We keep getting asked for a mid-size robot by shops that load lathes and mills and pack the finished parts. They want a six-axis arm that carries 8 kg, gripper and workpiece together, and reaches 1291 mm from the base axis to the wrist centre. The base should swing at least 150° each way, and no joint should be slower than 160°/s. It has to work on the floor, a wall or a ceiling, in coolant spray, so IP65. Keep it under 95 kg so a small workshop hoist can hang it, and no more than 400 mm across the shoulder, because it stands between machines. No cable or hose may show along the arm: they snag. If a drive runs away at full load and speed, the first three joints must end on something solid, and I don't want to scrap a casting afterwards.

It bolts down with four M12 on a 220 mm square. Grippers fit the ISO 9409-1 pattern on a 40 mm circle with M6 screws. Customers also need two 4 mm air lines and a signal socket on the forearm. It runs from our existing cabinet, which holds the servo drives (325 V link, 24 V for brakes), through one main plug at the base.

Plan on 400 arms a year. I'd like the arm without its cabinet to cost us no more than €8,000 to build, with the tooling paid off inside the first two years. We have our own milling and turning centres, sheet-metal shop, welding, paint line and assembly hall. Around us are foundries for sand, gravity and pressure casting, a forge, an extruder, plastics and rubber moulders, and the usual drive and bearing dealers.

---

**What the joints have to hold**

I start with the stretched arm, because it sizes the three big drives. My mass estimates are 25 kg for the upper arm, 10 kg for elbow and tube, 7 kg for the forearm and 3 kg for the wrist. On a wall, the base axis lies level and has to hold all of it: 25 × 0.23 + 10 × 0.70 + 7 × 1.10 + 3 × 1.30 + 8 × 1.38 = 35.4 kg m, or 347 N m. The shoulder joint sits 50 mm further out and needs about 320 N m. The elbow joint needs about 132 N m.

The links follow from the reach: 50 mm from J1 to J2, 529 mm to J3, then 707 mm forward with an 87 mm offset. 50 + 529 + √(707² + 87²) = 1291 mm.

J1 gets a 1000 W motor of 3.2 N m, a 36:60 belt and a 100:1 strain wave reducer. With a quarter lost, that gives 3.2 × 167 × 0.75 = 400 N m. J2 has the same motor on a 164:1 cycloidal reducer, rated 410 N m and 800 N m at peak. J3 has 600 W and 128:1 in all, and is rated 150 N m. J2 is the slowest joint at 180°/s, which already asks 30 × 164 = 4920 rpm of its motor.

At the wrist, 8 kg on the tool face puts 8 × 9.81 × 0.095 = 7.5 N m on J5, which is rated 25. J4 is rated 33 and J6 12 N m, so J6 holds the load up to 12 / 78.5 = 0.15 m off its axis.

**Where the J2 motor goes**

The simple place is on the outer face of a cheek. The motor is 130 mm long. Even if I cut the arm's barrel from 224 mm to the 154 mm of its beam, the shoulder would be 346 + 130 − 70 = 406 mm wide, over the limit. So the motor goes inside the barrel, and the shoulder stays at 350 mm over its small bosses.

The barrel sits between two cheeks. The near one holds the reducer, the far one a 120 × 150 ball bearing through a hollow hub. A one-sided arm would need a hollow J2 reducer for the cables; the hollow unit at J1 weighs 11.5 kg against 6.3 kg for the cycloidal one. The hub's bore is 110 mm, and the motor's flange measures 108 mm over its rounded corners, so the motor comes out that way for service, once the harness is drawn out of the hub.

The far cheek is a separate casting, because the arm has to slide sideways onto its reducer. The inner rings of the link support bearings float, so each reducer takes the thrust alone.

J4's motor and reducer could sit at the front of the extension tube. They weigh 2.4 kg, and 255 mm further out they would add 6 N m to J3, which has little to spare. I put them in the elbow and run a hollow shaft through the tube to a bearing at its front.

**Castings that 400 arms can pay for**

The drives weigh 35 kg, which leaves 60 kg for everything else. I estimate 35 kg of aluminium castings; in iron, at 2.6 times the density and with the same walls, they would weigh 91 kg, far more than is left. So the links are A356.

Milling them from solid loses at once: the upper arm needs a block of 698 × 176 × 264 mm, or 87 kg, and much of its hollow is hard to reach with a cutter. Permanent dies for twelve different shapes are hard to pay off in two years. Sand casting round cores needs only patterns and core boxes, and I machine just the fits, joints and sealing faces. It asks for draft, even walls of mostly 5 to 8 mm, and pads that stand 2 mm proud where a face is cut.

The loads don't set the tube's wall. The tube, Ø118 outside and Ø108 inside, sees 390 N m at J3's peak: 390,000 / 48,100 = 8 N/mm², where A356-T6 bears about 60 in fatigue. What pours well decides. Forks and windows are still to be calculated.

Hubs, shaft and pulleys are turned from 6061; the pulleys and the pieces that a seal runs on are hard anodised. Nose and tool flange are C45. Flat plates are laser cut, stop pads and buffers milled from polyurethane plate, and gaskets cut from sheet, so none of these needs a mould. Motors with brakes and encoders, reducers, bearings, seals and belts are bought.

**Nine lines and no loop outside**

The harness rises through a sleeve in the J1 reducer, climbs the far cheek, enters the arm through the J2 hub and the elbow through the J3 hub, and passes the J4 shaft. That is why J1 and J4 are belt driven: a motor on the axis would block the way.

Lines are gripped on each link at mid travel and twist between the grips. J3 twists them 134° on 480 mm, or 280° a metre; J4 190° on 590 mm, or 320°. I specify lines rated for 360°. For J5, four 2 mm leads lie as a flat spiral in an acetal cartridge, whose Ø28 core keeps their bends there at 15 mm radius or more. They are plugged at both ends, so they can be renewed alone.

**When a drive runs away**

At J1 a steel pin on the base meets polyurethane pads at 170.7°. I estimate 320 J at full speed. The pin is meant to bend, and then pin and pad are renewed. But 320 J over 19 mm is 17 kN, and its Ø17 root gives way at 17³/6 × 355 = 291,000 N mm, or 10 kN at the pads' lower edge, 29 mm up. It needs a thicker neck or a longer stroke.

At J2 a lug on the arm meets one of two buffers on a steel block in the far cheek. 195 J crushes it by 12 mm, with ½ × 33 kN × 12 mm. Two round Ø16 dowels carry the blow into the casting, so their holes are reamed to a position of 0.02 mm. The blow also tilts the J1 bearing with 33 × 0.107 = 3.5 kN m, three times what it bears in running; whether it survives that has to be worked out.

J3 has a steel pin with a buffer sleeve. It takes about 15 J, but full speed brings 83 J; √(15/83) is about 0.4 of full speed. Above that the pin bends until the castings meet. J5 has a pin in a curved track. J4 and J6 have software limits only.

**Building and servicing it**

The shoulder with its reducer goes onto the base and is bolted from below. Then come J2's reducer, the upper arm, its motor, the far cheek and last the hub, so that the fork isn't strained. Elbow, tube and J4 drive are built on the bench, as is the wrist. The forearm is bolted on through an access hole in its fork. Each belt goes on with its motor and is tensioned by sliding the motor plate. Most leads are then threaded plug first, and the covers go on last. Each belt lies behind a cover or the bottom plate.

**Against the brief**

- Payload 8 kg: met on rated torque by these estimates. J3 is closest: 132 of 150 N m with the load's centre on the tool face, 140 with it 0.1 m ahead. That is 7% to spare on guessed masses. Elbow, forearm and wrist must be weighed; if they are heavier, J3 needs a larger reducer.
- Reach: met, 1291 mm.
- Base swing: met, 170° each way.
- Speed: met on paper, 180°/s at the slowest joint; to be tested loaded.
- Floor, wall, ceiling: met on torque, 347 of 400 N m on a wall.
- IP65: to be tested. Covers have gaskets and every joint a lip seal; the elbow has a port for a leak test.
- Mass under 95 kg: about 80 kg by estimate; to be weighed.
- Width: met, 350 mm.
- No cable outside: met for the arm's own lines. The gripper's leads have to pass the wrist outside, from the forearm on; I still have to ask the buyer whether those may show.
- Air and signals: met, two 4 mm lines and a socket on top of the forearm.
- Runaway stops: J1 is missed until its pin is changed, J2 is open until the J1 bearing is checked for the blow; both are then to be tested. J3 is missed: above about 40% speed the castings meet and must be inspected, so it relies on its software limits. Before release it needs a polyurethane buffer on a solid steel stop, as J2 has, that takes all 83 J before the castings meet and has passed a crash test; it may cost some of J3's swing. Where stop and buffer fit between elbow and fork has still to be worked out, and the model doesn't have them yet.
- Mounting pattern: met, four Ø14 holes on 220 mm.
- Tool pattern: met, with the M6 screws and the pin on the 40 mm circle. Some grippers centre in a recess and would find no seat on the Ø50 pilot, so the pattern's Ø25 H7 recess is turned 6.5 mm deep into the tool flange, which leaves 10 mm of steel behind it.
- Cabinet supply and one main plug: met for motors, brakes and encoders; the tool signals have their own socket beside it.
- €8,000, and tooling paid off in two years: not costed. Drives, castings and patterns must be quoted for 800 arms first. Sand castings, laser-cut plates, milled polyurethane and bought drives serve it, and keep tooling low.

Two other margins are thin. I estimate that J2's peak tilts the J1 bearing with 990 of the 1130 N m it bears, and J4's cable twist uses 320 of 360° a metre. Weighed links and a twisting test have to confirm them before release.

design.py (build123d, millimetres) builds the pieces and their assembly, and ends with product, the parts list, where each made piece names the folder of its shop programs. Its other words: bodies: what moves as one, the first standing still; joins: how the copies of a body hold; joints: a tree, each at 0 in the pose drawn; couples: gears, screws, belts and cables; cables: drawn only; order: each copy with the way it comes from, and how far; show: about six seconds of the product at work; stands: false if it is held, hung or bolted down; mounted: what a wall, door or bench holds; yearly: how many are made in a year; spec: the ratings, loads, sizes and flows of such a product; drives: what moves each axis; tools: tool points with their payload; tolerances: datums, sizes and fits that matter, by piece. Part 1 of 5:

FILE: design.py
"""Six-axis industrial robot arm: 8 kg payload, 1291 mm reach."""

import math
from collections import defaultdict
from functools import cache
from typing import NamedTuple

from build123d import *


# ================================================================ sizes
J2_X, J2_Z = 50, 487  # shoulder axis, ahead of J1 and above the floor
ARM = 529  # J2 to J3
OFFSET = 87  # J3 to the J4 axis
FOREARM = 707  # J3 to the wrist centre, along J4
HAND = 95  # wrist centre to the tool face
LEAN, PITCH = 25, 21
DRAFT = 0.015  # mm a mm on cast walls
SEAM = 0.6  # gap between links that turn on each other
PLAY, WIDE_PLAY = 0.03, 0.12  # comes off the diameter of a pilot in a bored seat, and in a milled one
TIGHT = 0.0004  # of its diameter: a bearing's seat in aluminium still grips it 40 K above the room
FLOAT = 0.5  # the J4 bearing's inner ring stands so far off its shoulder, and leaves the thrust to the reducer
JOURNAL, CLAMP_GAP = 0.012, 0.3  # m5: a pulley's journal is so much larger than the inner rings that turn with it, and so much shorter than their stack
GASKET, SEATED = 1, 0.85  # flat gaskets, free and squeezed
GASKET_BAND, GASKET_WEB = 4, 2.5  # under a sheet plate a gasket is a narrow band, with a ring round each screw
MARK_D, MARK_L, DOT_DEPTH = 2, 6, 0.5  # index marks at the seams
COVER_WALL = 4
SPOT = 2  # cast floors stand so much above the seats that are faced in them
STUD_D, STUD_H, STUD_PITCH = 13, 4, 66  # pairs of small bosses on cheek and covers

# base
FOOT, FOOT_T, FOOT_R = 260, 20, 20
FOOT_PITCH, FOOT_HOLE = 220, 14  # for four M12 bolts
FOOT_STEP, FOOT_SEAT, FOOT_SEAT_R = 2, 44, 34  # the foot is thicker between the seats of its four bolts
FOOT_RELIEF, FOOT_RELIEF_T = 160, 3
FOOT_DOWELS = [(-92, -121), (92, -121)]
DRUM_R, DRUM_TOP, DRUM_BLEND = 129, 232, 10
BOX_X, BOX_W, BOX_Z0, BOX_Z1, BOX_R, BOX_BLEND = -177, 170, 8, 203, 8, 7
LUG_X, LUG_Y, LUG_Z, LUG_D, LUG_BLEND = 55, 135, 181, 21, 4  # lifting bosses, M8
EARTH_Z = 13
BASE_WALL, DECK_T, DECK_BORE = 8, 14, 90
HATCH_D, HATCH_SEAT_D, HATCH_Z, HATCH_T = 204, 236, 8, 3  # opening under the base
BOX_RIM, PANEL_T = 14, 3  # connector plate
PLUG_Y, PLUG_Z = -48, 108  # main connector
STOP_R, STOP_SEAT_Z, STOP_BOSS = 149, 204, 42  # J1 stop pin on the box, met at 170.7 degrees
STOP_PIN, STOP_RISE, STOP_SHANK, STOP_DEPTH = 14, 48, 24, 32  # a crash at speed bends its neck, and it is renewed
STOP_ROOT, STOP_TAPER = 17, 14  # the neck stands free below the pads, and tapers from its root so that it bends along its length
STOP_SPREAD, STOP_AIR = 80, 2  # width of the shank's socket at the box's roof; room under the shank
RIB_XS, RIB_Y, RIB_W = (16, 40), 52, 14  # two ribs carry the J1 motor plate: their screws ahead of the motor and aside
SHELF_AT, SHELF_R, SHELF_Z, SHELF_W, SHELF_T = 45, 70, 74, 38, 10  # the harness is gripped under this shelf

# shoulder
HUB_R, HUB_Y = 88, 112  # barrel on J2: radius, half length
CHEEK_TILT, KNEE_Z = 22, 362
CHEEK_IN, CHEEK_BEVEL_Y, CHEEK_Y, CHEEK_FLAT_R = 114.5, 149, 173, 52
SHOULDER_ROWS = [(DRUM_TOP + SEAM, 0.02, 0), (265, 0.29, 0), (298, 0.59, -2), (330, 0.85, -3), (KNEE_Z, 1, 0)]  # height, share of the cheeks' section, shift in x
SADDLE = [(-150, 355), (-10, 360), (72, 340), (150, 269)]  # floor between the cheeks: x, z; the beam clears it over the J2 buffers' stroke
SADDLE_BLEND, SADDLE_LIP = 14, 5  # it blends into both cheeks, and its front edge is rounded
CHEEK_STUDS_AT = 110  # below J2, along the cheek
BLOCK_X0, BLOCK_X1, BLOCK_Z1, BLOCK_Y, PAD_T = 132, 153, 272, 9, 8  # J1 stop block and its pads
BLOCK_ROOT_X, BLOCK_ROOT_Y = 108, 34  # the block widens into the neck
PAD_SCREW_X, PAD_SCREW_ZS = 140, (239, 258)  # inboard of where the pin lands
# J2 stop on the far cheek. An overrun at full load and speed brings 195 J: it crushes a buffer of 55 Shore D by 12 mm with 33 kN at most; each dowel bears 50 kN
STOP2_R, STOP2_W, STOP2_T, STOP2_HALF = 107, 34, 25, 54.5  # radius, section, degrees from its middle to the buffers' faces
STOP2_SCREWS, STOP2_DOWELS, STOP2_DOWEL_D = 17, 30, 16  # degrees from its middle to screws and dowels
STOP2_POSITION = 0.02  # both dowels carry the blow and stay round, so their holes are reamed in one set-up and held to this zone
STOP2_BOSS_D, STOP2_BOSS_H = 32, 20  # round each dowel in the cheek
BUFFER_H, BUFFER_FLOOR = 24, 5  # the floor lies under the head of its screw
SHOULDER_WALL, SHOULDER_BORES = 8, (170, 126)  # the bores lie behind the J1 and J2 seats
NECK_SOLID_Y = 68  # ahead and behind, the neck is one with the J1 seat so far to each side, and its core ends blunt
LEDGE_Z, CHEEK_FLOOR_Y, CHEEK_SEAM_Y, CHEEK_BORE = 290, 122, 143, 122  # the far cheek is bolted on

# upper arm: origin on J2, z toward J3
BEAM_ROWS = [(0, 86, 77), (80, 82, 73), (160, 78, 69), (240, 76, 67), (320, 76, 66), (400, 77, 66)]  # z, half depth, half width
BEAM_R, BEAM_BLEND, FORK_BLEND = 15, 14, 10
FORK_IN, FORK_OUT, CROTCH_Z, CROTCH_R = 92.5, 132, 367, 44
CROTCH_FALL = [(-120, 33), (-36, 12), (-20, 4.8), (0, 0), (120, 0)]  # x, drop: the crotch slopes away behind, where the elbow folds into it
NOTCH_XS = (59, -68.5)  # the J3 buffer lands here, ahead and behind
LUG2_FROM, LUG2_TO = -3, 17  # degrees ahead of the beam: this lug meets the J2 buffers at 100.5 back and 130.5 forward
GREASE_OUT_AT, GREASE_OUT_Y, GREASE_IN_Y = -66, -90, -50  # plugs of the J2 reducer's grease room; the inlet lies behind
GREASE_WAY_R, GREASE_WAY_D, GREASE_MOUTH = 42, 5, (12, 4)  # the inlet passes round the input seal, and opens between it and the reducer
FORK_R, FORK_LOW_R, FORK_LOW_Z = 79, 69, 349  # outline at the covers
SCOOP_R, SCOOP_X, SCOOP_SLOPE = 74, 136, 0.45
ARM_COVER_H, ARM_COVER_BEVEL, ARM_STUDS_Z = 21, 15, 340
ARM_WALL, FORK_FLOOR, BULKHEAD_T = 7, 104, 16
FORK_INNER_BLEND = 14  # keeps the wall even where the beam opens into the fork
ARM_BORES = (66, 142)  # cored: in the bulkhead, and behind the bearing

# elbow: origin on J3, x along the forearm
ELBOW_R, ELBOW_Y, ELBOW_BLEND = 80, 91, 14
NOSE_X, NOSE_R = 142, 64
ELBOW_ROWS = [(-130, 65, 26, 155, 46, 36), (-70, 66, -24, 155, 46, 40), (0, 67, -46, 155, 44, 48), (60, 67, -33, 155, 40, 54), (105, 66.5, -7, 154, 48, 58),
              (NOSE_X, NOSE_R, OFFSET - NOSE_R, OFFSET + NOSE_R + 1, NOSE_R - 1, NOSE_R - 1)]  # x, half width, bottom, top, top and bottom radii
BACK_TILT, BACK_AT, BACK_H = 30, 97, 24  # rear cover: slope, distance from J3, height
BACK_ROWS, BACK_CROWN = [(0, 1), (0.35, 0.96), (0.7, 0.87), (1, 0.68)], 25  # its share of the height and of the rim's size; where its crown lies
HORN_X, HORN_Z, HORN_Y, HORN_D, HORN_SLEEVE = 92, 47, 104, 19, 12  # J3 stop pin, which ends in a buffer sleeve
# It holds the drive's peak torque and a slow overrun; a crash at speed bends it until the links meet, and it is renewed
HORN_SEAT_Y, HORN_SHANK, HORN_DEPTH, HORN_TIP = 70, 18, 32, (13, 9.5)  # its shank sits in a pad; diameter and length under the sleeve
HORN_PAD_R, HORN_PADS = 18, ((62, 40), (79, 29))  # each step of the pad: from this x, and in to this y
TEST_PORT_X, TEST_PORT_Z = 85, 94  # screw that shuts the port for the leak test
TUBE_END, TUBE_R = 397, 59
ELBOW_WALL, NOSE_T, TUBE_WALL, TUBE_BORE, TUBE_SPIGOT = 6, 10, 5, 93, 118
TUBE_RELIEF = 0.3  # the tube bears on the end of its spigot, where its screws are; its shoulder stands so far off the elbow
ELBOW_BORES = (110, 88, 47)  # cored: behind reducer and bearing, and in the nose
POST_Y, POST_ZS, POST_D, POST_WEB = 32, (-24, 20), 12, 6  # four webbed posts carry the J4 motor plate and lead its heat to the walls
CLAMP_X, CLAMP_Y, CLAMP_Z, ELBOW_EARTH_Z = -33, 50, 52, 70  # pad for the harness clamp and the earth lug

# forearm and wrist: origin on the wrist centre
ROOT_X = TUBE_END + SEAM - FOREARM
SIDE_Y, SIDE_H, SIDE_CROWN, SIDE_TAPER_X, TIP_R = 57, 59, 4, -170, 49
ROOT_FLARE = 0.55  # the round root widens by this, mm a mm
SLOT_Y, SLOT_X = 45, -104
PLUG_X = SLOT_X - 2.2  # seat of the cap behind the wrist
SIDE_COVER_H, SIDE_COVER_BEVEL, SIDE_COVER_ROUND, SIDE_STUDS_X = 18, 11, 10, -123
OUTLET_X, OUTLET_L, OUTLET_W, OUTLET_Z = -197, 116, 46, 64
WRIST_R, WRIST_Y, WRIST_X, NECK_R = 49, 43.5, 52, 40
CUP_D, CUP_X0, CUP_X1, FLANGE_D = 85, 61, 89, 60
TOOL_PILOT, TOOL_PCD, TOOL_RECESS = 50, 40, (25, 6.5)  # pilot, circle of M6 and pin holes, and centre recess of ISO 9409-1-40: its diameter, H7, and depth
FOREARM_WALL, SIDE_FLOOR, LEDGE_T, ROOT_T, ROOT_BORE, ACCESS_D = 5.5, 52, 11, 13, 48, 72
WRIST_POCKET, WRIST_BORES, WRIST_FLOOR, FLANGE_RIM = 21.5, (38, 59), 21, 2.5
STOP5_R, STOP5_PIN, STOP5_TIP_Y = 42, 6, 39.5  # J5 stop: a pin in the far prong runs in a track in the wrist
TRACK_W, TRACK_DEPTH, TRACK_HALF = 8, 5, 121.6  # the pin meets its ends at 123 degrees
MARK_3_AT, MARK_5_AT = 28, 12  # index marks, degrees above the forearm's way


class Motor(NamedTuple):
    name: str
    square: float
    pilot: float
    pcd: float
    m: int
    shaft: float
    reach: float  # length of the shaft
    key: float
    flange: float
    length: float
    brake: float
    grams: int


class Reducer(NamedTuple):
    name: str
    d: float  # output flange
    flange: float
    pcd: float
    m: int
    angles: tuple
    body: float  # fixed member
    length: float
    body_pcd: float
    body_m: int
    body_angles: tuple
    recess: float  # pilot in the fixed face
    shaft: float  # input
    bore: float
    reach: float
    grams: int


class Bearing(NamedTuple):
    name: str
    bore: float
    d: float
    width: float
    grams: int


class Clip(NamedTuple):
    """A P clip: the bundle that it grips, its band, how far the bundle lies from its screw, and that screw."""
    d: float
    t: float
    width: float
    offset: float
    m: int

    @property
    def high(self):
        return self.d / 2 + self.t


class Stage(NamedTuple):
    """A toothed belt stage, HTD 5M."""
    small: int
    large: int
    belt: int  # pitch length
    width: float
    rise: float  # motor face to the start of the teeth
    drop: float  # fixed face of the reducer to the start of the teeth
    pcd: float  # screws into the reducer's input
    m: int

    @property
    def centres(self):
        free, step = self.belt - TOOTH * (self.small + self.large) / 2, TOOTH * (self.large - self.small) / math.pi
        return round((free + math.sqrt(free ** 2 - 2 * step ** 2)) / 4, 1)


def steps(count, first=0):
    return tuple(first + 360 * k / count for k in range(count))


# bought drives
MOTOR_1000 = Motor("AC servo motor 1000 W 3.2 N m, 80 square, with 24 V brake, thermal protector and 23 bit absolute encoder", 80, 70, 90, 5, 19, 35, 6, 8, 130, 28, 3600)
MOTOR_600 = Motor("AC servo motor 600 W 1.9 N m, 60 square, with 24 V brake, thermal protector and 23 bit absolute encoder", 60, 50, 70, 4, 14, 28, 5, 7, 140, 28, 2000)
MOTOR_200 = Motor("AC servo motor 200 W 0.64 N m, 60 square, with 24 V brake, thermal protector and 23 bit absolute encoder", 60, 50, 70, 4, 14, 28, 5, 7, 97, 26, 1150)
MOTOR_100 = Motor("AC servo motor 100 W 0.32 N m, 40 square, with shaft seal, 24 V brake, thermal protector and 23 bit absolute encoder", 40, 30, 46, 3, 8, 22, 3, 5, 100, 28, 560)
ENCODER_D, ENCODER_L = 37, 24
# The strain wave units come greased for life; the cycloidal one is filled in place.
# The inputs of J2 and J6 come loose: each butts on the shoulder of its motor's shaft, under an end screw, and goes in with the motor.
GEAR_1 = Reducer("sealed hollow strain wave reducer size 50, 100:1, with cross roller and input bearings", 215, 18, 195, 8, steps(12, 15), 175, 66, 154, 8, steps(8, 22.5), 0, 74, 60, 20, 11500)
GEAR_2 = Reducer("cycloidal reducer size 42, 164:1, with angular contact bearings", 159, 22, 145, 6, steps(12, 15), 130, 62, 112, 8, steps(8, 22.5), 0, 35, 19, 12, 6300)
GEAR_3 = Reducer("strain wave reducer size 32, 80:1, with cross roller bearing", 142, 13, 130, 5, steps(12, 15), 110, 36, 80, 6, steps(8, 22.5), 60, 34, 14, -1, 2900)
GEAR_4 = Reducer("sealed large-bore strain wave reducer size 20, 50:1, with cross roller and input bearings", 90, 10, 82, 3, steps(12, 15), 70, 38, 56, 4, steps(8, 22.5), 0, 38, 27, 12, 1250)
GEAR_5 = Reducer("flat strain wave reducer size 20, 80:1, with cross roller bearing", 90, 7, 82, 3, tuple(a + k * 22.5 for a in (45, 225) for k in range(5)), 70, 19, 46, 4, steps(6), 36, 24, 8, -1, 600)
GEAR_6 = Reducer("flat strain wave reducer size 17, 50:1, with cross roller bearing", 80, 6, 72, 3, steps(8, 22.5), 60, 20, 50, 3, steps(8, 22.5), 0, 16, 8, 2.5, 450)
RATIOS = {1: 100, 2: 164, 3: 80, 4: 50, 5: 80, 6: 50}
PINION_D, PINION_END, SEAL_WASHER = 22, 53, (10, 5.3, 1)  # J2's input gear, and the washer that seals its end screw
END_CAP_D, END_CAP_T, END_GAP = 14, 1.5, 0.5  # J6's end cap; both shafts end so far inside their hubs
BEARING_2 = Bearing("ball bearing 6824-2RS C3 120x150x16", 120, 150, 16, 560)
BEARING_3 = Bearing("ball bearing 6815-2RS C3 75x95x10", 75, 95, 10, 150)
BEARING_4 = Bearing("ball bearing 6914-2RS C3 70x100x16", 70, 100, 16, 340)
BEARING_5 = Bearing("ball bearing 6810-2RS C3 50x65x7", 50, 65, 7, 52)
INPUT_3 = Bearing("ball bearing 6906-2RS C3 30x47x9", 30, 47, 9, 50)  # these carry the J3 and J5 pulleys with their wave generators, and keep the grease from the belts
INPUT_5 = Bearing("ball bearing 6804-2RS C3 20x32x7", 20, 32, 7, 18)
SEALS = {1: (175, 215, 15), 2: (159, 169, 6), 3: (110, 142, 12), 4: (70, 100, 8), 5: (70, 90, 7), 6: (60, 80, 6)}  # shaft, bore, width; that of J2 is made to order
FAR_SEALS = {2: (120, 150, 8), 3: (75, 95, 7), 5: (50, 65, 6)}  # outboard of the support bearings
SEAL_GAP = 0.5  # on both sides of a far seal
INPUT_SEAL, INPUT_SEAL_SEAT = (35, 72, 7), 12  # keeps the J2 grease from the motor and its brake; depth of its seat in the bulkhead
O_RING, O_GROOVE, O_LAND = 2.5, (2.05, 3.3), 3  # cord round the J1 reducer; depth and width of its groove, which lies just under the top of the base
O_RING_2, O_GROOVE_2 = 1.5, (1.15, 2.1)  # under the J2 motor
TOOTH, PITCH_LINE, GROOVE_R, GROOVE_DEPTH, GROOVE_FLARE, TIP_ROUND = 5, 0.57, 1.6, 2.2, 6, 0.5  # HTD 5M pulley grooves
BELT_1 = Stage(36, 60, 420, 15, 19.5, 26, 67, 4)
BELT_3 = Stage(20, 32, 540, 15, 17, 30.5, 22, 4)
BELT_4 = Stage(20, 32, 255, 9, 21, 36.5, 32.5, 3)
BELT_5 = Stage(20, 20, 425, 9, 21, 14, 14, 3)
BELT_PLAY, CAP_T, CAP_SPIGOT, CAP_SINK, SLOT_TRAVEL = 1, 2, 2.5, 2.2, 2.5
PLATE_T = {1: 5, 3: 5, 4: 6, 5: 5}  # motor plates
J1_Z, J2_Y, J3_Y, J4_X, J5_Y, J6_X = 216, -58, -90.5, 138, -43, 58.5  # fixed faces of the reducers
HUB2_FLANGE, HUB2_T, HUB2_BORE = 145, 6, 110
HUB3_D, HUB3_FLANGE, HUB3_T, HUB3_NOSE, HUB5_D, HUB5_FLANGE, HUB5_T = 100, 124, 8, 58, 58, 75, 4
HUB3_BORE, HUB3_BELL, HUB5_BORE = 64, ((16, 0), (8, 2.5), (2.5, 8), (0, 17)), 44  # the harness curls in over the bell mouth of the J3 far hub: widening, depth
SHAFT_BORE, SHAFT_D, SHAFT_PILOT = 50, 76, 58
BRACKET_W, BRACKET_T, BRACKET_FOOT, EYE_Z, EYE_D, EYE_GAP = 42, 1.5, 18, 24, 32, 12  # cable brackets; the cables are laid in through the gap
CHEEK_BRACKET_AT, ARM_BRACKET_Z = 95, 420
CLIP, LEAD_CLIP, CLAMP = Clip(9, 1, 8, 9, 3), Clip(5, 1, 8, 6.5, 3), Clip(21, 1.5, 12, 16, 4)
INLINE_D, INLINE_L, INLINE_X, INLINE_Z, CLIP_X = 14, 36, -90, -31, -52  # J6's in-line plug and clip in the far prong
# A cartridge on the J5 far hub holds the flex leads to J6 as a flat spiral, and lines the hub's bore
CARTRIDGE_R, CARTRIDGE_WALL, CARTRIDGE_FLOOR, CARTRIDGE_ROOM = 35, 1.5, 3.5, 9  # radius and height of its room
CARTRIDGE_LID, CARTRIDGE_CORE, CARTRIDGE_WINDOW = 2, 28, -64  # the lid's core keeps the leads from bending under 7.5 diameters; degrees to where they enter
FLEX_D, COIL_R, COIL_TURNS = 2, 32.5, 2.5  # with the wrist straight
BUSH_T, BUSH_PCD, BUSH_GRIP, BUSH_SLIT, CAP_W = 8, 24, 0.6, 0.6, 9
LANES = {"J2": (9, 7.9, -4.6), "J3": (9, -5, -7.6), "J4": (8, -8.3, 4.9), "J5": (8, -1.2, 9.6), "J6": (8, 5.2, 4),
         "signals": (6, 0.4, -1.8), "air 1": (4, -2, 3.1), "air 2": (4, -5, -0.6), "earth": (3, 4.9, 10.4)}  # each cable's diameter and its place in the harness
BUSH_WAYS = dict(zip(("earth", "J5", "air 1", "air 2", "signals", "J6"), steps(6)))  # degrees round the cable bush
SLEEVE_1, SLEEVE_4 = (57, 50, 110), (26, 23, 92)  # outside, bore, length
SLEEVE_PCD, SLEEVE_FLANGE = 81, 89


# ================================================================ sketches and machined features
THREAD = {3: 0.5, 4: 0.7, 5: 0.8, 6: 1, 8: 1.25}
CLEAR = {3: 3.4, 4: 4.5, 5: 5.5, 6: 6.6, 8: 9}
HEAD = {3: (5.5, 2.5), 4: (7, 3), 5: (8.5, 4), 6: (10, 5), 8: (13, 6)}  # ISO 4762: diameter, key
WASHERS = {4: (9, 4.3, 0.8), 5: (10, 5.3, 1), 6: (12, 6.4, 1.6)}  # ISO 7089
SINK = {3: 6, 4: 8, 5: 10, 6: 11, 8: 15}
DOWEL_L = {3: 12, 4: 10, 6: 18, 8: 20, 10: 22, 16: 35}  # ISO 2338
DIAMOND_LAND = {3: 0.5, 4: 0.7, 6: 1, 8: 1.2, 10: 1.5}  # width of the two lands that are left on a diamond pin's head
DIAMOND_PRESS = {3: 0.025, 4: 0.03, 6: 0.035, 8: 0.04, 10: 0.04}  # its shank is so much larger than the reamed hole
POINT = math.tan(math.radians(20))  # a 140 degree drill
LOW = (Align.CENTER, Align.CENTER, Align.MIN)
HIGH = (Align.CENTER, Align.CENTER, Align.MAX)


def rounded(corners):
    """A polygon of (x, y) or (x, y, radius) corners, as a face that looks up."""
    ends = []
    for k, (x, y, *r) in enumerate(corners):
        p = Vector(x, y)
        if not any(r):
            ends.append((p, p, p))
            continue
        a, b = ((Vector(*corners[j % len(corners)][:2]) - p).normalized() for j in (k - 1, k + 1))
        half = math.radians(a.get_angle(b)) / 2
        run = r[0] / math.tan(half)
        ends.append((p + a * run, p + (a + b).normalized() * (r[0] / math.sin(half) - r[0]), p + b * run))
    edges = []
    for (a, m, b), (c, _, _) in zip(ends, ends[1:] + ends[:1]):
        edges += [Edge.make_three_point_arc(a, m, b)] if a != b else []
        edges += [Edge.make_line(b, c)] if (c - b).length > 1e-6 else []
    face = Face(Wire(edges))
    return face if face.normal_at().Z > 0 else -face


def oblong(x0, x1, y0, y1, r=0):
    return rounded([(x0, y0, r), (x1, y0, r), (x1, y1, r), (x0, y1, r)])


def disc(d, x=0, y=0):
    return Face(Wire.make_circle(d / 2, Plane((x, y, 0))))


def drafted(half, low, high, r_high, r_low=None, draft=DRAFT):
    """A rounded rectangle, x from -half to half, whose top and bottom lean in from the parting at x = 0."""
    r_low, lean = r_low or r_high, half * draft
    return rounded([(0, low), (half, low + lean, r_low), (half, high - lean, r_high), (0, high), (-half, high - lean, r_high), (-half, low + lean, r_low)])


def lobes(r0, y0, r1, y1):
    """Two circles on the y axis, the first above the second, joined by their tangents."""
    s = (r0 - r1) / (y0 - y1)
    c = math.sqrt(1 - s * s)
    a, b, d, e = (r0 * c, y0 - r0 * s), (-r0 * c, y0 - r0 * s), (-r1 * c, y1 - r1 * s), (r1 * c, y1 - r1 * s)
    return Face(Wire([Edge.make_three_point_arc(a, (0, y0 + r0), b), Edge.make_line(b, d), Edge.make_three_point_arc(d, (0, y1 - r1), e), Edge.make_line(e, a)]))


def polar(r, angle):
    return r * math.cos(math.radians(angle)), r * math.sin(math.radians(angle))


def sector(r0, r1, first, last, inset=0):
    """Part of a ring between two angles; its ends stand back from their radii by inset."""
    def arc(r):
        short = math.degrees(math.asin(inset / r))
        return [polar(r, a) for a in (first + short, (first + last) / 2, last - short)]
    inner, outer = arc(r0)[::-1], arc(r1)
    return Face(Wire([Edge.make_three_point_arc(*outer), Edge.make_line(outer[-1], inner[0]), Edge.make_three_point_arc(*inner), Edge.make_line(inner[-1], outer[0])]))


def shrunk(wire, share, about, rise):
    """A flat outline made smaller about a point, and raised."""
    return wire.transform_geometry(Matrix([[share, 0, 0, about[0] * (1 - share)], [0, share, 0, about[1] * (1 - share)], [0, 0, 1, rise], [0, 0, 0, 1]]))


def chamfered(corners):
    """The (radius, z) outline of a turned piece; a third number breaks that corner."""
    points = []
    for k, (r, z, *size) in enumerate(corners):
        for j in (k - 1, k + 1) if size else (k,):
            way = Vector(*corners[j % len(corners)][:2]) - Vector(r, z)
            p = Vector(r, z) + (way.normalized() * size[0] if size else way)
            points.append((round(p.X, 3), round(p.Y, 3)))
    return points


def half_section(points):
    return Plane.XZ * rounded(points)


def ring(pcd, angles):
    return [polar(pcd / 2, a) for a in angles]


def grid(xs, ys):
    return [(x, y) for x in xs for y in ys]


def both_sides(points):
    return [(way * x, y) for x, y in points for way in ((1, -1) if x else (1,))]


def side(y, x=0, z=0):
    """The plane at y that looks away from the middle, its own y upward."""
    return Plane((x, y, z), x_dir=(-1 if y > 0 else 1, 0, 0), z_dir=(0, 1 if y > 0 else -1, 0))


def across(y, x=0, z=0):
    """The plane at y that looks toward -y: points in it read (x, z)."""
    return Plane((x, y, z), x_dir=(1, 0, 0), z_dir=(0, -1, 0))


def ahead(x, z=0):
    """The plane at x that looks toward +x: points in it read (y, z)."""
    return Plane((x, 0, z), x_dir=(0, 1, 0), z_dir=(1, 0, 0))


def level(z, x=0):
    return Plane((x, 0, z))


def back(plane):
    """The same plane seen from behind; its own y is kept."""
    return Plane(plane.origin, x_dir=-plane.x_dir, z_dir=-plane.z_dir)


def carried(place, plane):
    return Plane((place.location if isinstance(place, Plane) else place) * plane.location)


def radial(plane, r, angle):
    """The plane that looks away from a plane's z axis, at that radius and angle."""
    return carried(plane, Plane(polar(r, angle), x_dir=(0, 0, 1), z_dir=(*polar(1, angle), 0)))


def rod(plane, d, length, x=0, y=0):
    """A round bar that rises from the plane, or sinks into it if the length is negative."""
    return Solid.make_cylinder(d / 2, abs(length), carried(plane, Plane((x, y, min(length, 0)))))


def slab(plane, face, length):
    return Solid.extrude(plane * face, plane.z_dir * length)


def spun(plane, points):
    return plane * Solid.revolve(half_section(points), 360, Axis.Z)


class Holes(NamedTuple):
    """Holes that sink into a plane. kind: drill, tap, ream, or flat for a flat floor."""
    at: Plane
    points: list
    d: float
    depth: float
    kind: str = "drill"
    through: bool = False

    @property
    def drilled(self):
        return self.depth + (0 if self.through else {"tap": 2 * THREAD.get(self.d, 0), "ream": 1}.get(self.kind, 0))

    @property
    def core(self):
        return {"tap": round(self.d - THREAD.get(self.d, 0), 2), "ream": self.d - (0.25 if self.d > 13 else 0.2)}.get(self.kind, self.d)

    def solids(self):
        r, c = self.d / 2, self.core / 2
        floor = [(0, -self.depth)] if self.through or self.kind == "flat" else [(c, -self.depth), (c, -self.drilled)] * (c < r) + [(0, -self.drilled - c * POINT)]
        hole = spun(Plane.XY, [(0, 0), (r, 0), (r, -self.depth), *floor])
        return [self.at.location * Pos(x, y) * hole for x, y in self.points]


class Seat(NamedTuple):
    """A round seat that sinks into a plane, with its lead-in; boss: the diameter that is left standing in it."""
    at: Plane
    d: float
    depth: float
    lead: float = 0.5
    boss: float = 0

    def solids(self):
        r, b, c = self.d / 2, self.boss / 2, self.lead
        inside = [(b, -self.depth), (b, -c), (b - c, 0)] if b and c else [(b, -self.depth), (b, 0)]
        return [spun(self.at, ([(r + c, 0), (r, -c)] if c and not b else [(r, 0)]) + [(r, -self.depth), *inside])]


class Pocket(NamedTuple):
    """A milled outline that sinks into a plane."""
    at: Plane
    outline: Face
    depth: float

    def solids(self):
        return [slab(self.at, self.outline, -self.depth)]


class Track(NamedTuple):
    """A curved groove with round ends that sinks into a plane; it runs half degrees each way from the x axis."""
    at: Plane
    r: float
    half: float
    width: float
    depth: float

    def solids(self):
        band = slab(self.at, sector(self.r - self.width / 2, self.r + self.width / 2, -self.half, self.half), -self.depth)
        return [band.fuse(*(rod(self.at, self.width, -self.depth, *polar(self.r, a)) for a in (-self.half, self.half)))]


class Dowel(NamedTuple):
    """A pin that clocks a ring of screws; half of it is pressed into the piece below the plane."""
    at: Plane
    point: tuple
    d: int

    @property
    def length(self):
        return DOWEL_L[self.d]

    def on(self, place):
        return self._replace(at=carried(place, self.at))

    def reversed(self):
        return self._replace(at=back(self.at), point=(-self.point[0], self.point[1]))

    def below(self, through=0):
        return Holes(self.at, [self.point], self.d, through or self.length / 2, "ream", bool(through))

    def above(self):
        return Holes(back(self.at), [(-self.point[0], self.point[1])], self.d, self.length / 2 + 0.5, "ream")

    def clear(self, thick):
        return self._replace(at=self.at.offset(thick)).below(thick)


class Bolts(NamedTuple):
    """Screws whose thread starts in the plane; their heads bear grip above it."""
    at: Plane
    points: list
    m: int
    grip: float
    length: int
    kind: str = "Screw"

    def on(self, place):
        return self._replace(at=carried(place, self.at))

    def tapped(self, through=0):
        return Holes(self.at, self.points, self.m, through or round(self.length - self.grip + 2 * THREAD[self.m], 1), "tap", bool(through))

    def clear(self, past=0):
        return Holes(self.at.offset(self.grip), self.points, CLEAR[self.m], self.grip + past, through=True)

    def sunk(self, height):
        return Holes(self.at.offset(self.grip + height), self.points, SINK[self.m], height, "flat")

    def bosses(self, d, length, start=0):
        return [rod(self.at.offset(start), d, length, x, y) for x, y in self.points]

    def dowel(self, d, angle=0):
        return Dowel(self.at, polar(math.hypot(*self.points[0]), angle), d)


def from_behind(holes):
    """The same through holes, drilled from their other end."""
    return holes._replace(at=back(holes.at.offset(-holes.depth)), points=[(-x, y) for x, y in holes.points])


def mark(plane, x, y, length=MARK_L):
    return Holes(plane, [(x, y)], MARK_D, length, "flat")


def dot(plane, r, angle):
    """An index mark that is drilled into a round face."""
    return Holes(radial(plane, r + 1, angle), [(0, 0)], MARK_D, DOT_DEPTH + 1)


def tight(bearing):
    return round(bearing.d * (1 - TIGHT), 2)


def behind_seal(face, bearing, joint):
    """Where a support bearing's inner face lies, with its seal between it and the link's face."""
    return face - FAR_SEALS[joint][2] - 2 * SEAL_GAP - bearing.width


def machine(cuts):
    """Takes the machined features out of the part that is being built."""
    for cut in cuts:
        add(cut.solids(), mode=Mode.SUBTRACT, clean=False)


def stud():
    return spun(Plane.XY, [(0, -2), (STUD_D / 2 + 1.5, -2), (STUD_D / 2, STUD_H, 1.5), (0, STUD_H)])


def rim_of(piece, plane=Plane.XY):
    """The sealing face of a cover."""
    return max((f for f in piece.faces().filter_by(plane) if abs(plane.to_local_coords(f.center()).Z) < 0.01), key=lambda f: f.area)


# ================================================================ joints and screws
# Each joint's plane lies in its reducer's fixed face and looks toward the output.
J1, J2, J3, J4, J5, J6 = level(J1_Z), across(J2_Y), back(across(J3_Y)), ahead(J4_X, OFFSET), back(across(J5_Y)), ahead(J6_X)
AT_J3 = Pos(0, 0, ARM)
BACK_WAY = Vector(-math.cos(math.radians(BACK_TILT)), 0, math.sin(math.radians(BACK_TILT)))
BACK = Plane(BACK_WAY * BACK_AT, x_dir=(0, -1, 0), z_dir=BACK_WAY)
CHEEK = Plane((J2_X, 0, J2_Z), x_dir=Vector(1, 0, 0).rotate(Axis.Y, CHEEK_TILT), z_dir=Vector(0, 0, 1).rotate(Axis.Y, CHEEK_TILT))
ON_J2 = Pos(J2_X, 0, J2_Z)
FAR_Y = HUB_Y + SEAM


def output_bolts(gear, length, rim=0):
    return Bolts(back(level(gear.length + rim)), ring(gear.pcd, gear.angles), gear.m, gear.flange + rim, length)


def body_bolts(gear, grip, length):
    return Bolts(back(Plane.XY), ring(gear.body_pcd, gear.body_angles), gear.body_m, grip, length)


def motor_bolts(motor, length):
    return Bolts(back(Plane.XY), ring(motor.pcd, steps(4, 45)), motor.m, motor.flange, length)


def pulley_bolts(gear, stage, length):
    return Bolts(back(level(-gear.reach)), ring(stage.pcd, steps(4, 45)), stage.m, stage.drop - gear.reach + 2, length)


def motor_face(joint, stage, way):
    """Where a belt stage's motor stands, its shaft along the plane's z: 1 toward the reducer's output, -1 away."""
    face = joint.offset(-stage.drop - (stage.rise + stage.width + BELT_PLAY if way > 0 else -stage.rise))
    return face if way > 0 else back(face)


OUTPUT = {1: output_bolts(GEAR_1, 30), 2: output_bolts(GEAR_2, 35), 3: output_bolts(GEAR_3, 22), 4: output_bolts(GEAR_4, 16), 5: output_bolts(GEAR_5, 12), 6: output_bolts(GEAR_6, 12, FLANGE_RIM)}
FIXED = {1: body_bolts(GEAR_1, DECK_T, 25), 2: body_bolts(GEAR_2, BULKHEAD_T, 30), 3: body_bolts(GEAR_3, FORK_FLOOR + HUB3_T + J3_Y, 30),
         4: body_bolts(GEAR_4, NOSE_T, 16), 5: body_bolts(GEAR_5, 6.5, 12), 6: body_bolts(GEAR_6, 3.2, 8)}
INPUT = {1: pulley_bolts(GEAR_1, BELT_1, 16), 3: pulley_bolts(GEAR_3, BELT_3, 40), 4: pulley_bolts(GEAR_4, BELT_4, 35), 5: pulley_bolts(GEAR_5, BELT_5, 25)}
# Each of these pins is pressed into the casting, hub, shaft or ring, and slips into the reducer.
OUTPUT_PIN = {n: OUTPUT[n].dowel(*pin) for n, pin in {1: (8,), 2: (6,), 3: (6,), 4: (3,), 5: (3, 101), 6: (3,)}.items()}
FIXED_PIN = {n: FIXED[n].dowel(*pin).reversed() for n, pin in {1: (8,), 2: (8, 180), 3: (6,), 4: (4,), 5: (4, 30), 6: (3, 90)}.items()}
# The end screws of the two direct drives, from the tips of the motors' shafts.
END_BOLTS = {2: Bolts(level(MOTOR_1000.reach - BULKHEAD_T), [(0, 0)], MOTOR_1000.m, 25, 35),
             6: Bolts(level(MOTOR_100.reach + WRIST_X - J6_X), [(0, 0)], MOTOR_100.m, END_GAP + END_CAP_T, 8, "Button screw")}
MOTOR_BOLTS = {1: motor_bolts(MOTOR_1000, 14), 2: motor_bolts(MOTOR_1000, 20), 3: motor_bolts(MOTOR_600, 12), 4: motor_bolts(MOTOR_200, 14), 5: motor_bolts(MOTOR_200, 12), 6: motor_bolts(MOTOR_100, 10)}
MOTOR_AT = {1: carried(Pos(-BELT_1.centres, 0, 0), motor_face(J1, BELT_1, 1)), 2: J2.offset(-BULKHEAD_T),
            3: carried(Pos(0, 0, ARM - BELT_3.centres), motor_face(J3, BELT_3, -1)), 4: carried(Pos(0, 0, -BELT_4.centres), motor_face(J4, BELT_4, 1)),
            5: carried(Pos(-BELT_5.centres, 0, 0), motor_face(J5, BELT_5, -1)), 6: ahead(WRIST_X)}
# The motor plates lie on the motors' faces; these screws, given in the motors' planes, hold them through slots.
PLATE_BOLTS = {1: Bolts(back(level(PLATE_T[1])), grid([-x for x in RIB_XS], (-RIB_Y, RIB_Y)), 6, PLATE_T[1] + 1.6, 20), 3: Bolts(Plane.XY, grid((-41, 41), (22, 58)), 5, PLATE_T[3] + 1, 14),
               4: Bolts(back(level(PLATE_T[4])), grid((-POST_Y, POST_Y), [BELT_4.centres + z for z in POST_ZS]), 4, PLATE_T[4] + 0.8, 16),
               5: Bolts(Plane.XY, grid((-20, 20), (-40, 40)), 4, PLATE_T[5] + 0.8, 14)}
RIBS, POSTS, LEDGES = (PLATE_BOLTS[n].on(MOTOR_AT[n]) for n in (1, 4, 5))
SLEEVE_BOLTS = Bolts(level(GEAR_1.length), ring(SLEEVE_PCD, steps(4, 45)), 3, 3, 8)
HATCH_BOLTS = Bolts(back(level(HATCH_Z)), ring(221, steps(8, 22.5)), 4, HATCH_T + SEATED, 10, "Button screw")
PANEL = back(ahead(BOX_X, (BOX_Z0 + BOX_Z1) / 2))
PANEL_BOLTS = Bolts(PANEL, both_sides(grid((77,), (-89, -30, 30, 89)) + grid((26,), (-90, 90))), 4, PANEL_T + SEATED, 12, "Cover screw")
PANEL_FACE = PANEL.offset(SEATED + PANEL_T)
PLUG_AT = Pos(-PLUG_Y, PLUG_Z - PANEL.origin.Z)
PLUG_BOLTS = Bolts(carried(PLUG_AT, level(PANEL_T)), grid((-16, 16), (-65, 65)), 4, 4, 12, "Cover screw")
BOARD_AT, BOARD_L, BOARD_W, BOARD_T, BOARD_RISE = (-28, 25), 72, 56, 1.6, 9
BOARD_HOLES = grid((-BOARD_L / 2 + 4.5, BOARD_L / 2 - 4.5), (-BOARD_W / 2 + 4.5, BOARD_W / 2 - 4.5))
STANDOFFS = [(BOARD_AT[0] + x, BOARD_AT[1] + y) for x, y in BOARD_HOLES]
PANEL_AIR, PANEL_SOCKET = [(-45, -60), (-20, -60)], (-32, -25)
EARTH_BOLT = Bolts(side(-FOOT / 2, z=EARTH_Z), [(0, 0)], 5, 0, 8, "Button screw")
PAD_HOLES = [(PAD_SCREW_X, z) for z in PAD_SCREW_ZS]
PAD_BOLTS = [Bolts(across(-BLOCK_Y), PAD_HOLES, 3, 3, 8, "Button screw"), Bolts(side(BLOCK_Y), [(-x, z) for x, z in PAD_HOLES], 3, 3, 8, "Button screw")]
STOP2 = Plane((J2_X, FAR_Y, J2_Z), x_dir=-CHEEK.z_dir, z_dir=(0, -1, 0))  # on the far cheek's inner face, x down the cheek
STOP2_BOLTS = Bolts(back(Plane.XY), ring(2 * STOP2_R, (180 - STOP2_SCREWS, 180 + STOP2_SCREWS)), 8, CHEEK_FLOOR_Y - FAR_Y, 25)
STOP2_PINS = [Dowel(back(Plane.XY), point, STOP2_DOWEL_D) for point in ring(2 * STOP2_R, (180 - STOP2_DOWELS, 180 + STOP2_DOWELS))]
BUFFER_SEATS = [Plane((*polar(STOP2_R, way * STOP2_HALF), STOP2_T / 2), x_dir=(0, 0, 1), z_dir=(*polar(1, way * (STOP2_HALF + 90)), 0)).offset(-BUFFER_H) for way in (1, -1)]
BUFFER_BOLT = Bolts(Plane.XY, [(0, 0)], 6, BUFFER_FLOOR, 12, "Cover screw")
GREASE_PORTS = [radial(across(GREASE_OUT_Y), HUB_R, GREASE_OUT_AT), radial(across(GREASE_IN_Y), HUB_R, 180)]
CHEEK_BOLTS = Bolts(side(FAR_Y), grid((-40, 40), (312, 333)), 8, CHEEK_FLOOR_Y - FAR_Y, 25)
CHEEK_DOWELS, CHEEK_DOWEL_D, CHEEK_WINDOW = [(-60, 322), (60, 322)], 10, (-22, 22, 309, 343, 10)
HUB2_BOLTS = Bolts(side(CHEEK_FLOOR_Y, J2_X, J2_Z), ring(134, steps(8, CHEEK_TILT + 22.5)), 5, HUB2_T, 14)
CHEEK_COVER_BOLTS = Bolts(side(CHEEK_SEAM_Y), [(-J2_X + x, J2_Z + z) for x, z in ring(160, (22, 82, 142, 202))] + [(-90, 372), (62, 421), (86, 350), (-22, 299), (22, 299)], 4, 4 + SEATED, 12, "Cover screw")
HUB3_BOLTS = Bolts(Plane.XY, ring(112, steps(8, 22.5)), 5, HUB3_T, 16)
HUB5_BOLTS = Bolts(Plane.XY, ring(67, steps(7, 180)), 4, HUB5_T, 10)  # one lies between the belt's spans, none under them
FAR5_BOLTS = HUB5_BOLTS._replace(points=ring(67, steps(4, 45)), kind="Button screw")
ARM_COVER_BOLTS = Bolts(Plane.XY, both_sides([(0, ARM + 71), (70.5, ARM + 9), (66, 443), (58.5, 331), (0, FORK_LOW_Z - 62)]), 4, 5 + SEATED, 14, "Cover screw")
BACK_BOLTS = Bolts(BACK, both_sides([(0, 116), (57.5, 70), (57.5, -14)]), 4, 5 + SEATED, 12, "Cover screw")
TUBE_BOLTS = Bolts(back(ahead(NOSE_X - 2, OFFSET)), both_sides(ring(104, (-67, 35, 67))), 5, NOSE_X - 2 - J4_X + NOSE_T, 22)
TEST_PLUG = Bolts(side(-65.5, TEST_PORT_X, TEST_PORT_Z), [(0, 0)], 5, 0, 6, "Button screw")
HORN, HORN_L = side(-HORN_SEAT_Y, HORN_X, HORN_Z), HORN_Y - HORN_SLEEVE - HORN_SEAT_Y
HORN_BOLT = Bolts(level(HORN_L + HORN_TIP[1]), [(0, 0)], 5, 0, 6, "Button screw")  # shuts the thread by which the pin is drawn out
ROOT_BOLTS = Bolts(ahead(ROOT_X + 3), ring(60, steps(8, 22.5)), 5, ROOT_T - 3, 20)
HUB3_PIN, HUB5_PIN, TUBE_PIN, ROOT_PIN = HUB3_BOLTS.dowel(6), HUB5_BOLTS.dowel(4), TUBE_BOLTS.dowel(4, 90), ROOT_BOLTS.dowel(4, 90)
SIDE_BOLTS = Bolts(Plane.XY, [(43.5, 0)] + [(x, way * z) for x, z in ((-2, 43.5), (-102, 49.5), (-205, 53.5), (-281, 35)) for way in (1, -1)], 3, 4 + SEATED, 10, "Cover screw")
OUTLET = level(OUTLET_Z, OUTLET_X)
OUTLET_BOLTS = Bolts(OUTLET, grid((-52, 0, 52), (-18, 18)), 3, PANEL_T + SEATED, 8, "Button screw")
OUTLET_AIR, OUTLET_SOCKET = [(-38, 0), (-21, 0)], (8, 0)
RING_BOLTS = Bolts(back(ahead(WRIST_X)), grid((7,), (-33, 33)) + grid((-12,), (-31.5, 31.5)), 4, 14, 20)
LOCK_T, LUG_T, LUG_L = 0.5, 0.8, 13  # earth lug and its toothed washer
EARTH_STUD = (8, -72)  # on the connector plate
STUD_L, CLINCH_D, CLINCH_L, STANDOFF_D, STANDOFF_BORE = 10, 5.4, 10, 4.2, 5.5  # self-clinching and closed, so that no water passes
FITTING_THREAD, FITTING_L = 8.5, 15
BOARD_PLUG = (-24, -14)
HOLDER_PEGS = [(23.25, 3), (-23.25, 15)]
# A bracket's plane lies under its foot; the cables run along its y.
BRACKETS = {"base": Plane((*polar(SHELF_R, SHELF_AT), SHELF_Z), x_dir=(*polar(-1, SHELF_AT), 0), z_dir=(0, 0, -1)),
            "shoulder": Plane(CHEEK.from_local_coords((0, CHEEK_FLOOR_Y, -CHEEK_BRACKET_AT)), x_dir=-CHEEK.x_dir, z_dir=(0, 1, 0)), "upper arm": side(FORK_FLOOR, z=ARM_BRACKET_Z)}
BRACKET_BOLTS = Bolts(Plane.XY, grid((-14, 14), (11,)), 4, BRACKET_T, 6)
PRONG_Y = SIDE_FLOOR + 1.5  # the cast floor of the forearm's prongs
# An earth lug points along the y of its plane; a clip's bundle lies on that side of its screw, and runs along x.
EARTHS = {link: Bolts(plane, [(0, 0)], 4, LOCK_T + LUG_T, 6) for link, plane in {
    "base": carried(BRACKETS["base"], Plane(Pos(0, -11) * Rot(0, 0, 90))),
    **{link: carried(BRACKETS[link], Plane(Pos(40, -20, SPOT) * Rot(0, 0, 180))) for link in ("shoulder", "upper arm")},
    "elbow": Plane((CLAMP_X, CLAMP_Y, ELBOW_EARTH_Z), x_dir=(0, -1, 0), z_dir=(-1, 0, 0)), "forearm": Plane((-84, SIDE_Y, 22), x_dir=(0, 0, -1), z_dir=(0, 1, 0))}.items()}
CLIPS = {link: Bolts(plane, [(0, 0)], CLIP.m, 2 * CLIP.t, 6) for link, plane in {
    "upper arm": side(66, z=-67.5), "forearm": Plane((CLIP_X, PRONG_Y, INLINE_Z + LEAD_CLIP.offset), x_dir=(1, 0, 0), z_dir=(0, 1, 0)),
    "wrist": Plane((0, WRIST_FLOOR, WRIST_POCKET + 3), x_dir=(1, 0, 0), z_dir=(0, 1, 0))}.items()}
CLAMP_BOLT = Bolts(Plane((CLAMP_X, CLAMP_Y, CLAMP_Z), x_dir=(0, 0, -1), z_dir=(-1, 0, 0)), [(0, 0)], CLAMP.m, 2 * CLAMP.t, 10)
INLINE_BOLT = CLIPS["forearm"]._replace(at=Plane((INLINE_X, PRONG_Y, INLINE_Z + INLINE_D / 2 + 4), x_dir=(1, 0, 0), z_dir=(0, 1, 0)))
RING_DOWELS = [(-24, -24), (30, 17)]
LID_BOLTS = Bolts(back(ahead(-WRIST_X)), grid((26,), (-22, 22)) + grid((-31,), (-15, 15)), 3, PANEL_T + SEATED, 8, "Button screw")


# ================================================================ base
def foot_slab(thick):
    half, lean = FOOT / 2 + 1, FOOT / 2 * DRAFT
    return slab(ahead(-FOOT), rounded([(-half, 0), (half, 0), (half, thick - lean / 2), (0, thick + lean / 2), (-half, thick - lean / 2)]), 2 * FOOT)


def stop_boss():
    """Round the J1 stop pin."""
    return rounded([(-STOP_R - STOP_BOSS / 2, way * STOP_BOSS / 2, STOP_BOSS / 2 - 0.1) for way in (1, -1)] + [(5 - DRUM_R, way * STOP_BOSS / 2) for way in (-1, 1)])


def stop_socket():
    """It hangs under the box's roof, and ties the J1 stop pin's shank to rim and drum."""
    half, floor = STOP_BOSS / 2, STOP_SEAT_Z - STOP_DEPTH - BASE_WALL
    outline = rounded([(-half, floor, BASE_WALL), (half, floor, BASE_WALL), (STOP_SPREAD / 2, BOX_Z1), (-STOP_SPREAD / 2, BOX_Z1)])
    return slab(ahead(-STOP_R - half), outline, STOP_R + half - DRUM_R + BASE_WALL / 2)

@cache
def base_skin():
    half, lean = FOOT / 2, FOOT / 2 * DRAFT
    plan = drafted(half, -half - lean / 2, half + lean / 2, FOOT_R).rotate(Axis.Z, 90)
    top, edge = FOOT_T + FOOT_STEP - lean / 2, half - FOOT_SEAT
    box = slab(ahead(BOX_X), drafted(BOX_W / 2, BOX_Z0, BOX_Z1, BOX_R), -BOX_X - DRUM_R / 2)
    with BuildPart() as drum:
        add([rod(level(-BOX_Z1), 2 * DRUM_R, DRUM_TOP + BOX_Z1), box])
        fillet([e for e in drum.edges() if abs(math.hypot(*tuple(e @ 0.5)[:2]) - DRUM_R) < 0.01 and (e @ 0.5).X < 0 and BOX_Z0 - 1 < (e @ 0.5).Z < BOX_Z1 + 1], BOX_BLEND)
        for y in (-LUG_Y, LUG_Y):
            with Locations(side(y, z=LUG_Z)), Locations((-LUG_X, 0), (LUG_X, 0)):
                Cone(LUG_D / 2 + 2, LUG_D / 2, 34, align=HIGH)
        fillet([e for e in drum.edges() if abs(math.hypot(*tuple(e @ 0.5)[:2]) - DRUM_R) < 0.01 and abs((e @ 0.5).Z - LUG_Z) < LUG_D and abs(abs((e @ 0.5).X) - LUG_X) < LUG_D], LUG_BLEND)
        split(bisect_by=level(BOX_Z0 + BOX_R + 2))
    with BuildPart() as skin:
        add(foot_slab(FOOT_T + FOOT_STEP))
        revolve(half_section([(0, 1), (DRUM_R + 2 * DRUM_BLEND, 1), (DRUM_R + 2 * DRUM_BLEND, top - 2), (DRUM_R, top + 3, DRUM_BLEND), (DRUM_R, 2 * top), (0, 2 * top)]), Axis.Z)
        extrude(plan, DRUM_TOP, mode=Mode.INTERSECT)
        for x, y in grid((-1, 1), (-1, 1)):
            seat = rounded([(x * edge, y * edge, FOOT_SEAT_R), (x * FOOT, y * edge), (x * FOOT, y * FOOT), (x * (edge - 4), y * FOOT)])
            add(slab(level(1), seat, 2 * top) - foot_slab(FOOT_T), mode=Mode.SUBTRACT)
        add([drum.part, box])
        extrude(level(BOX_Z1 - 3) * stop_boss(), STOP_SEAT_Z - BOX_Z1 + 3)
    return skin.part


RIB_SPOTS = grid((-RIB_XS[0], -sum(RIB_XS) / 2, -RIB_XS[1]), (-RIB_Y, RIB_Y))


@cache
def base_room():
    """The hollow of drum and box."""
    r, cup, deck, roof = DRUM_R - BASE_WALL, GEAR_1.body / 2 + BASE_WALL + 2, J1_Z - DECK_T - SPOT, DRUM_TOP - BASE_WALL
    rim = BOX_W / 2 - BOX_RIM
    with BuildPart() as room:
        revolve(half_section([(0, 0), (HATCH_D / 2, 0), (HATCH_D / 2, FOOT_T + 2, 3), (r, FOOT_T + 2, 6), (r, roof, 6), (cup, roof, 6), (cup, deck, 6), (DECK_BORE / 2, deck), (DECK_BORE / 2, J1_Z), (0, J1_Z)]), Axis.Z)
        extrude(ahead(BOX_X + BOX_RIM) * oblong(BASE_WALL - BOX_W / 2, BOX_W / 2 - BASE_WALL, BOX_Z0 + BOX_RIM + 1, BOX_Z1 - BASE_WALL, 5), 80)
        extrude(ahead(BOX_X) * oblong(-rim, rim, BOX_Z0 + BOX_RIM + 1, BOX_Z1 - BOX_RIM, 8), BOX_RIM + 1)
        add(stop_socket(), mode=Mode.SUBTRACT)
        for y in (-RIB_Y, RIB_Y):
            rib = oblong(-RIB_XS[1] - RIB_W / 2, RIB_W / 2 - RIB_XS[0], y - RIB_W / 2, y + RIB_W / 2, RIB_W / 2 - 0.1)
            add(slab(RIBS.at.offset(SPOT), rib, RIBS.at.origin.Z - J1_Z), mode=Mode.SUBTRACT)
        add(slab(BRACKETS["base"].offset(SPOT), oblong(SHELF_R - DRUM_R, BRACKET_W / 2 - 1, -SHELF_W / 2, SHELF_W / 2, 4), -SHELF_T - SPOT), mode=Mode.SUBTRACT)
    return room.part


FOOT_HOLES = Holes(back(level(0)), grid((-FOOT_PITCH / 2, FOOT_PITCH / 2), (-FOOT_PITCH / 2, FOOT_PITCH / 2)), FOOT_HOLE, FOOT_T - 0.5, through=True)
O_RING_Z = DRUM_TOP - O_LAND - O_GROOVE[1] / 2
BASE_CUTS = {
    "relief": [Pocket(back(level(0)), oblong(-x, x, -y, y), FOOT_RELIEF_T) for x, y in ((FOOT_RELIEF / 2, FOOT / 2 + 30), (FOOT / 2 + 30, FOOT_RELIEF / 2))],
    "underside": [Seat(back(level(0)), HATCH_SEAT_D, HATCH_Z, 0), HATCH_BOLTS.tapped(), Holes(back(level(0)), FOOT_DOWELS, 6, FOOT_T + 3, "ream", True),
                  FIXED[1].on(J1).sunk(SPOT)._replace(d=17), Holes(RIBS.at.offset(SPOT), RIB_SPOTS, 22, SPOT, "flat")],
    "shelf": [Pocket(BRACKETS["base"].offset(SPOT), oblong(-BRACKET_W / 2 - 2, BRACKET_W / 2 + 10, -SHELF_W / 2 - 10, SHELF_W / 2 + 10, 10), SPOT)],
    "top": [Seat(level(DRUM_TOP), GEAR_1.body, DRUM_TOP - J1_Z, 1), from_behind(FIXED[1].on(J1).clear()), FIXED_PIN[1].on(J1).below(),
            Seat(level(STOP_SEAT_Z, -STOP_R), STOP_SHANK, STOP_DEPTH + STOP_AIR), mark(level(DRUM_TOP), 0, -DRUM_R)],
    "groove": [Seat(back(level(O_RING_Z - O_GROOVE[1] / 2)), GEAR_1.body + 2 * O_GROOVE[0], O_GROOVE[1], 0)],
    "rear": [PANEL_BOLTS.tapped()],
    "outside": [from_behind(FOOT_HOLES), *(Holes(side(y, z=LUG_Z), [(-LUG_X, 0), (LUG_X, 0)], 8, 14, "tap") for y in (-LUG_Y, LUG_Y))],
    "jig": [EARTH_BOLT.tapped(), RIBS.tapped(), BRACKET_BOLTS.on(BRACKETS["base"]).tapped(), EARTHS["base"].tapped()]}


@cache
def make_base():
    with BuildPart() as base:
        add(base_skin())
        add(base_room(), mode=Mode.SUBTRACT)
        machine(sum(BASE_CUTS.values(), []))
    return base.part


# ================================================================ shoulder
def shoulder_section(z, share, shift, wall):
    """A level section: the round neck, blended by share into the slanting cheeks."""
    slant, deep = math.radians(CHEEK_TILT), HUB_R - wall
    rise = [(CHEEK_FLAT_R - 0.3 * wall, CHEEK_Y - wall, 17 - wall), (deep - 0.4, CHEEK_BEVEL_Y - 0.55 * wall, 24 - wall)]
    half = [*rise, (deep + 3, 0, 12), *((x, -y, r) for x, y, r in rise[::-1])]
    cheeks = [Vector(x / math.cos(slant), y, r) for x, y, r in half + [(-x, y, r) for x, y, r in half[::-1]]][::-1]
    corners, grow = [], (1 - share) * (DRUM_R - wall)
    for a, b, c in zip(cheeks[-1:] + cheeks, cheeks, cheeks[1:] + cheeks[:1]):
        n, m = (Vector(q.Y - p.Y, p.X - q.X).normalized() for p, q in ((a, b), (b, c)))
        out = (n + m) * (grow / (1 + n.dot(m)))
        corners.append((b.X * share + out.X, b.Y * share + out.Y, b.Z * share + grow))
    return Pos(shift + share * (J2_X - (J2_Z - KNEE_Z) * math.tan(slant)), 0, z) * rounded(corners)


@cache
def shoulder_form(wall=0):
    """Neck and both cheeks as one body, before the gap is cut between them."""
    sections = [shoulder_section(*row, wall) for row in SHOULDER_ROWS]
    with BuildPart() as form:
        loft(sections)
        extrude(sections[-1], 220, dir=CHEEK.z_dir)
        split(bisect_by=CHEEK, keep=Keep.BOTTOM)
        end = split(rim_of(form.part, CHEEK), Plane(CHEEK.origin, z_dir=CHEEK.x_dir), mode=Mode.PRIVATE)
        revolve(end, Axis(CHEEK.origin, (0, -1, 0)), 180)
    return form.part


@cache
def shoulder_gap(grow=0):
    """The room between the cheeks, in which the upper arm swings."""
    floor = [(x, z - grow, 60 if 0 < k < len(SADDLE) - 1 else 0) for k, (x, z) in enumerate(SADDLE)]
    with BuildPart() as gap:
        extrude(across(CHEEK_IN + grow) * rounded([*floor, (SADDLE[-1][0], 600), (SADDLE[0][0], 600)]), 2 * (CHEEK_IN + grow))
        fillet([e for e in gap.edges() if abs(e.center().Y) > HUB_Y and e.bounding_box().max.Z < 400], SADDLE_BLEND + grow)
        add(rod(across(-FAR_Y + grow, J2_X, J2_Z), 2 * HUB_R - 1, 20), mode=Mode.SUBTRACT)
    return gap.part


def far_corner(y=FAR_Y, z=LEDGE_Z, width=100, rise=0):
    """All that lies beyond y and above z; its floor rises by rise a mm."""
    return slab(ahead(-200), rounded([(y, z), (y + width, z + rise * width), (y + width, 620), (y, 620)]), 400)


def block_outline(x0):
    return rounded([(x0, DRUM_TOP + SEAM), (BLOCK_X1, DRUM_TOP + SEAM), (BLOCK_X1, BLOCK_Z1 - 12), (BLOCK_X1 - 9, BLOCK_Z1), (x0, BLOCK_Z1)])


@cache
def shoulder_envelope():
    with BuildPart() as skin:
        add(shoulder_form())
        extrude(across(0) * block_outline(BLOCK_ROOT_X), BLOCK_Y, both=True)
        root = [(BLOCK_X0 - 0.5, BLOCK_Y + PAD_T - 3), (BLOCK_ROOT_X, BLOCK_ROOT_Y)]
        extrude(level(DRUM_TOP + SEAM) * rounded([*root, *((x, -y) for x, y in root[::-1])]), BLOCK_Z1 - DRUM_TOP - SEAM)
        with Locations(Plane(CHEEK.from_local_coords((0, -CHEEK_Y, -CHEEK_STUDS_AT)), x_dir=CHEEK.x_dir, z_dir=(0, -1, 0))), Locations((-STUD_PITCH / 2, 0), (STUD_PITCH / 2, 0)):
            add(stud())
        extrude(across(-FAR_Y, J2_X - 4, J2_Z + HUB_R) * oblong(-9, 9, -5, 4, 1), 11, taper=2)  # zeroing lug
    return skin.part


@cache
def shoulder_room():
    """The hollow of neck and near cheek."""
    seat = J1_Z + GEAR_1.length
    with BuildPart() as room:
        add(shoulder_form(SHOULDER_WALL))
        split(bisect_by=level(DRUM_TOP + SEAM + SHOULDER_WALL))
        add(shoulder_gap(SHOULDER_WALL), mode=Mode.SUBTRACT)
        add(far_corner(FAR_Y - 19, LEDGE_Z - SHOULDER_WALL), mode=Mode.SUBTRACT)
        add(spun(level(0), [(0, DRUM_TOP), (GEAR_1.d / 2 + 8, DRUM_TOP), (GEAR_1.d / 2 + 8, seat + 21, 6), (0, seat + 21)]), mode=Mode.SUBTRACT)
        extrude(level(seat + 21) * oblong(-DRUM_R, DRUM_R, -NECK_SOLID_Y, NECK_SOLID_Y), DRUM_TOP - seat - 21, mode=Mode.SUBTRACT)
        add(rod(across(-100, J2_X, J2_Z), 2 * HUB_R, 40), mode=Mode.SUBTRACT)  # the J2 boss, one with the cheek's inner wall all round
        add(rod(level(seat - 3), SHOULDER_BORES[0], 25))
        add(rod(across(-FAR_Y, J2_X, J2_Z), SHOULDER_BORES[1], 30))
        add(slab(side(FAR_Y), oblong(*CHEEK_WINDOW), -22))
    return room.part


SHOULDER_CUTS = {
    "underside": [Seat(back(level(DRUM_TOP + SEAM)), GEAR_1.d, J1_Z + GEAR_1.length - DRUM_TOP - SEAM, 1), OUTPUT[1].on(J1).tapped(), OUTPUT_PIN[1].on(J1).below(),
                  mark(back(level(DRUM_TOP + SEAM)), 0, -DRUM_R - 0.8)],
    "far side": [Seat(back(across(-FAR_Y, J2_X, J2_Z)), GEAR_2.d, GEAR_2.length - J2_Y - FAR_Y), OUTPUT[2].on(J2).on(ON_J2).tapped(), OUTPUT_PIN[2].on(J2).on(ON_J2).below(),
                 CHEEK_BOLTS.tapped(19), Holes(side(FAR_Y), CHEEK_DOWELS, CHEEK_DOWEL_D, DOWEL_L[CHEEK_DOWEL_D] / 2, "ream"), mark(back(across(-FAR_Y, J2_X, J2_Z)), -HUB_R, 0)],
    "jig": [PAD_BOLTS[0].tapped(2 * BLOCK_Y)]}


@cache
def shoulder_skin():
    with BuildPart() as skin:
        add(shoulder_envelope())
        add([shoulder_gap(), far_corner()], mode=Mode.SUBTRACT)
        fillet([e for e in skin.edges() if (e @ 0.5).X > HUB_R and LEDGE_Z + 15 < (e @ 0.5).Z < SADDLE[2][1] - 5 and abs((e @ 0.5).Y) < HUB_Y], SADDLE_LIP)
    return skin.part


@cache
def shoulder_blank():
    with BuildPart() as blank:
        add(shoulder_skin())
        add(shoulder_room(), mode=Mode.SUBTRACT)
    return blank.part


@cache
def make_shoulder():
    with BuildPart() as shoulder:
        add(shoulder_blank())
        machine(sum(SHOULDER_CUTS.values(), []))
    return shoulder.part


@cache
def far_cheek_skin():
    with BuildPart() as cheek:
        add(shoulder_form())
        add(far_corner(FAR_Y, LEDGE_Z + SEAM, CHEEK_SEAM_Y - FAR_Y, DRAFT), mode=Mode.INTERSECT)
    return cheek.part
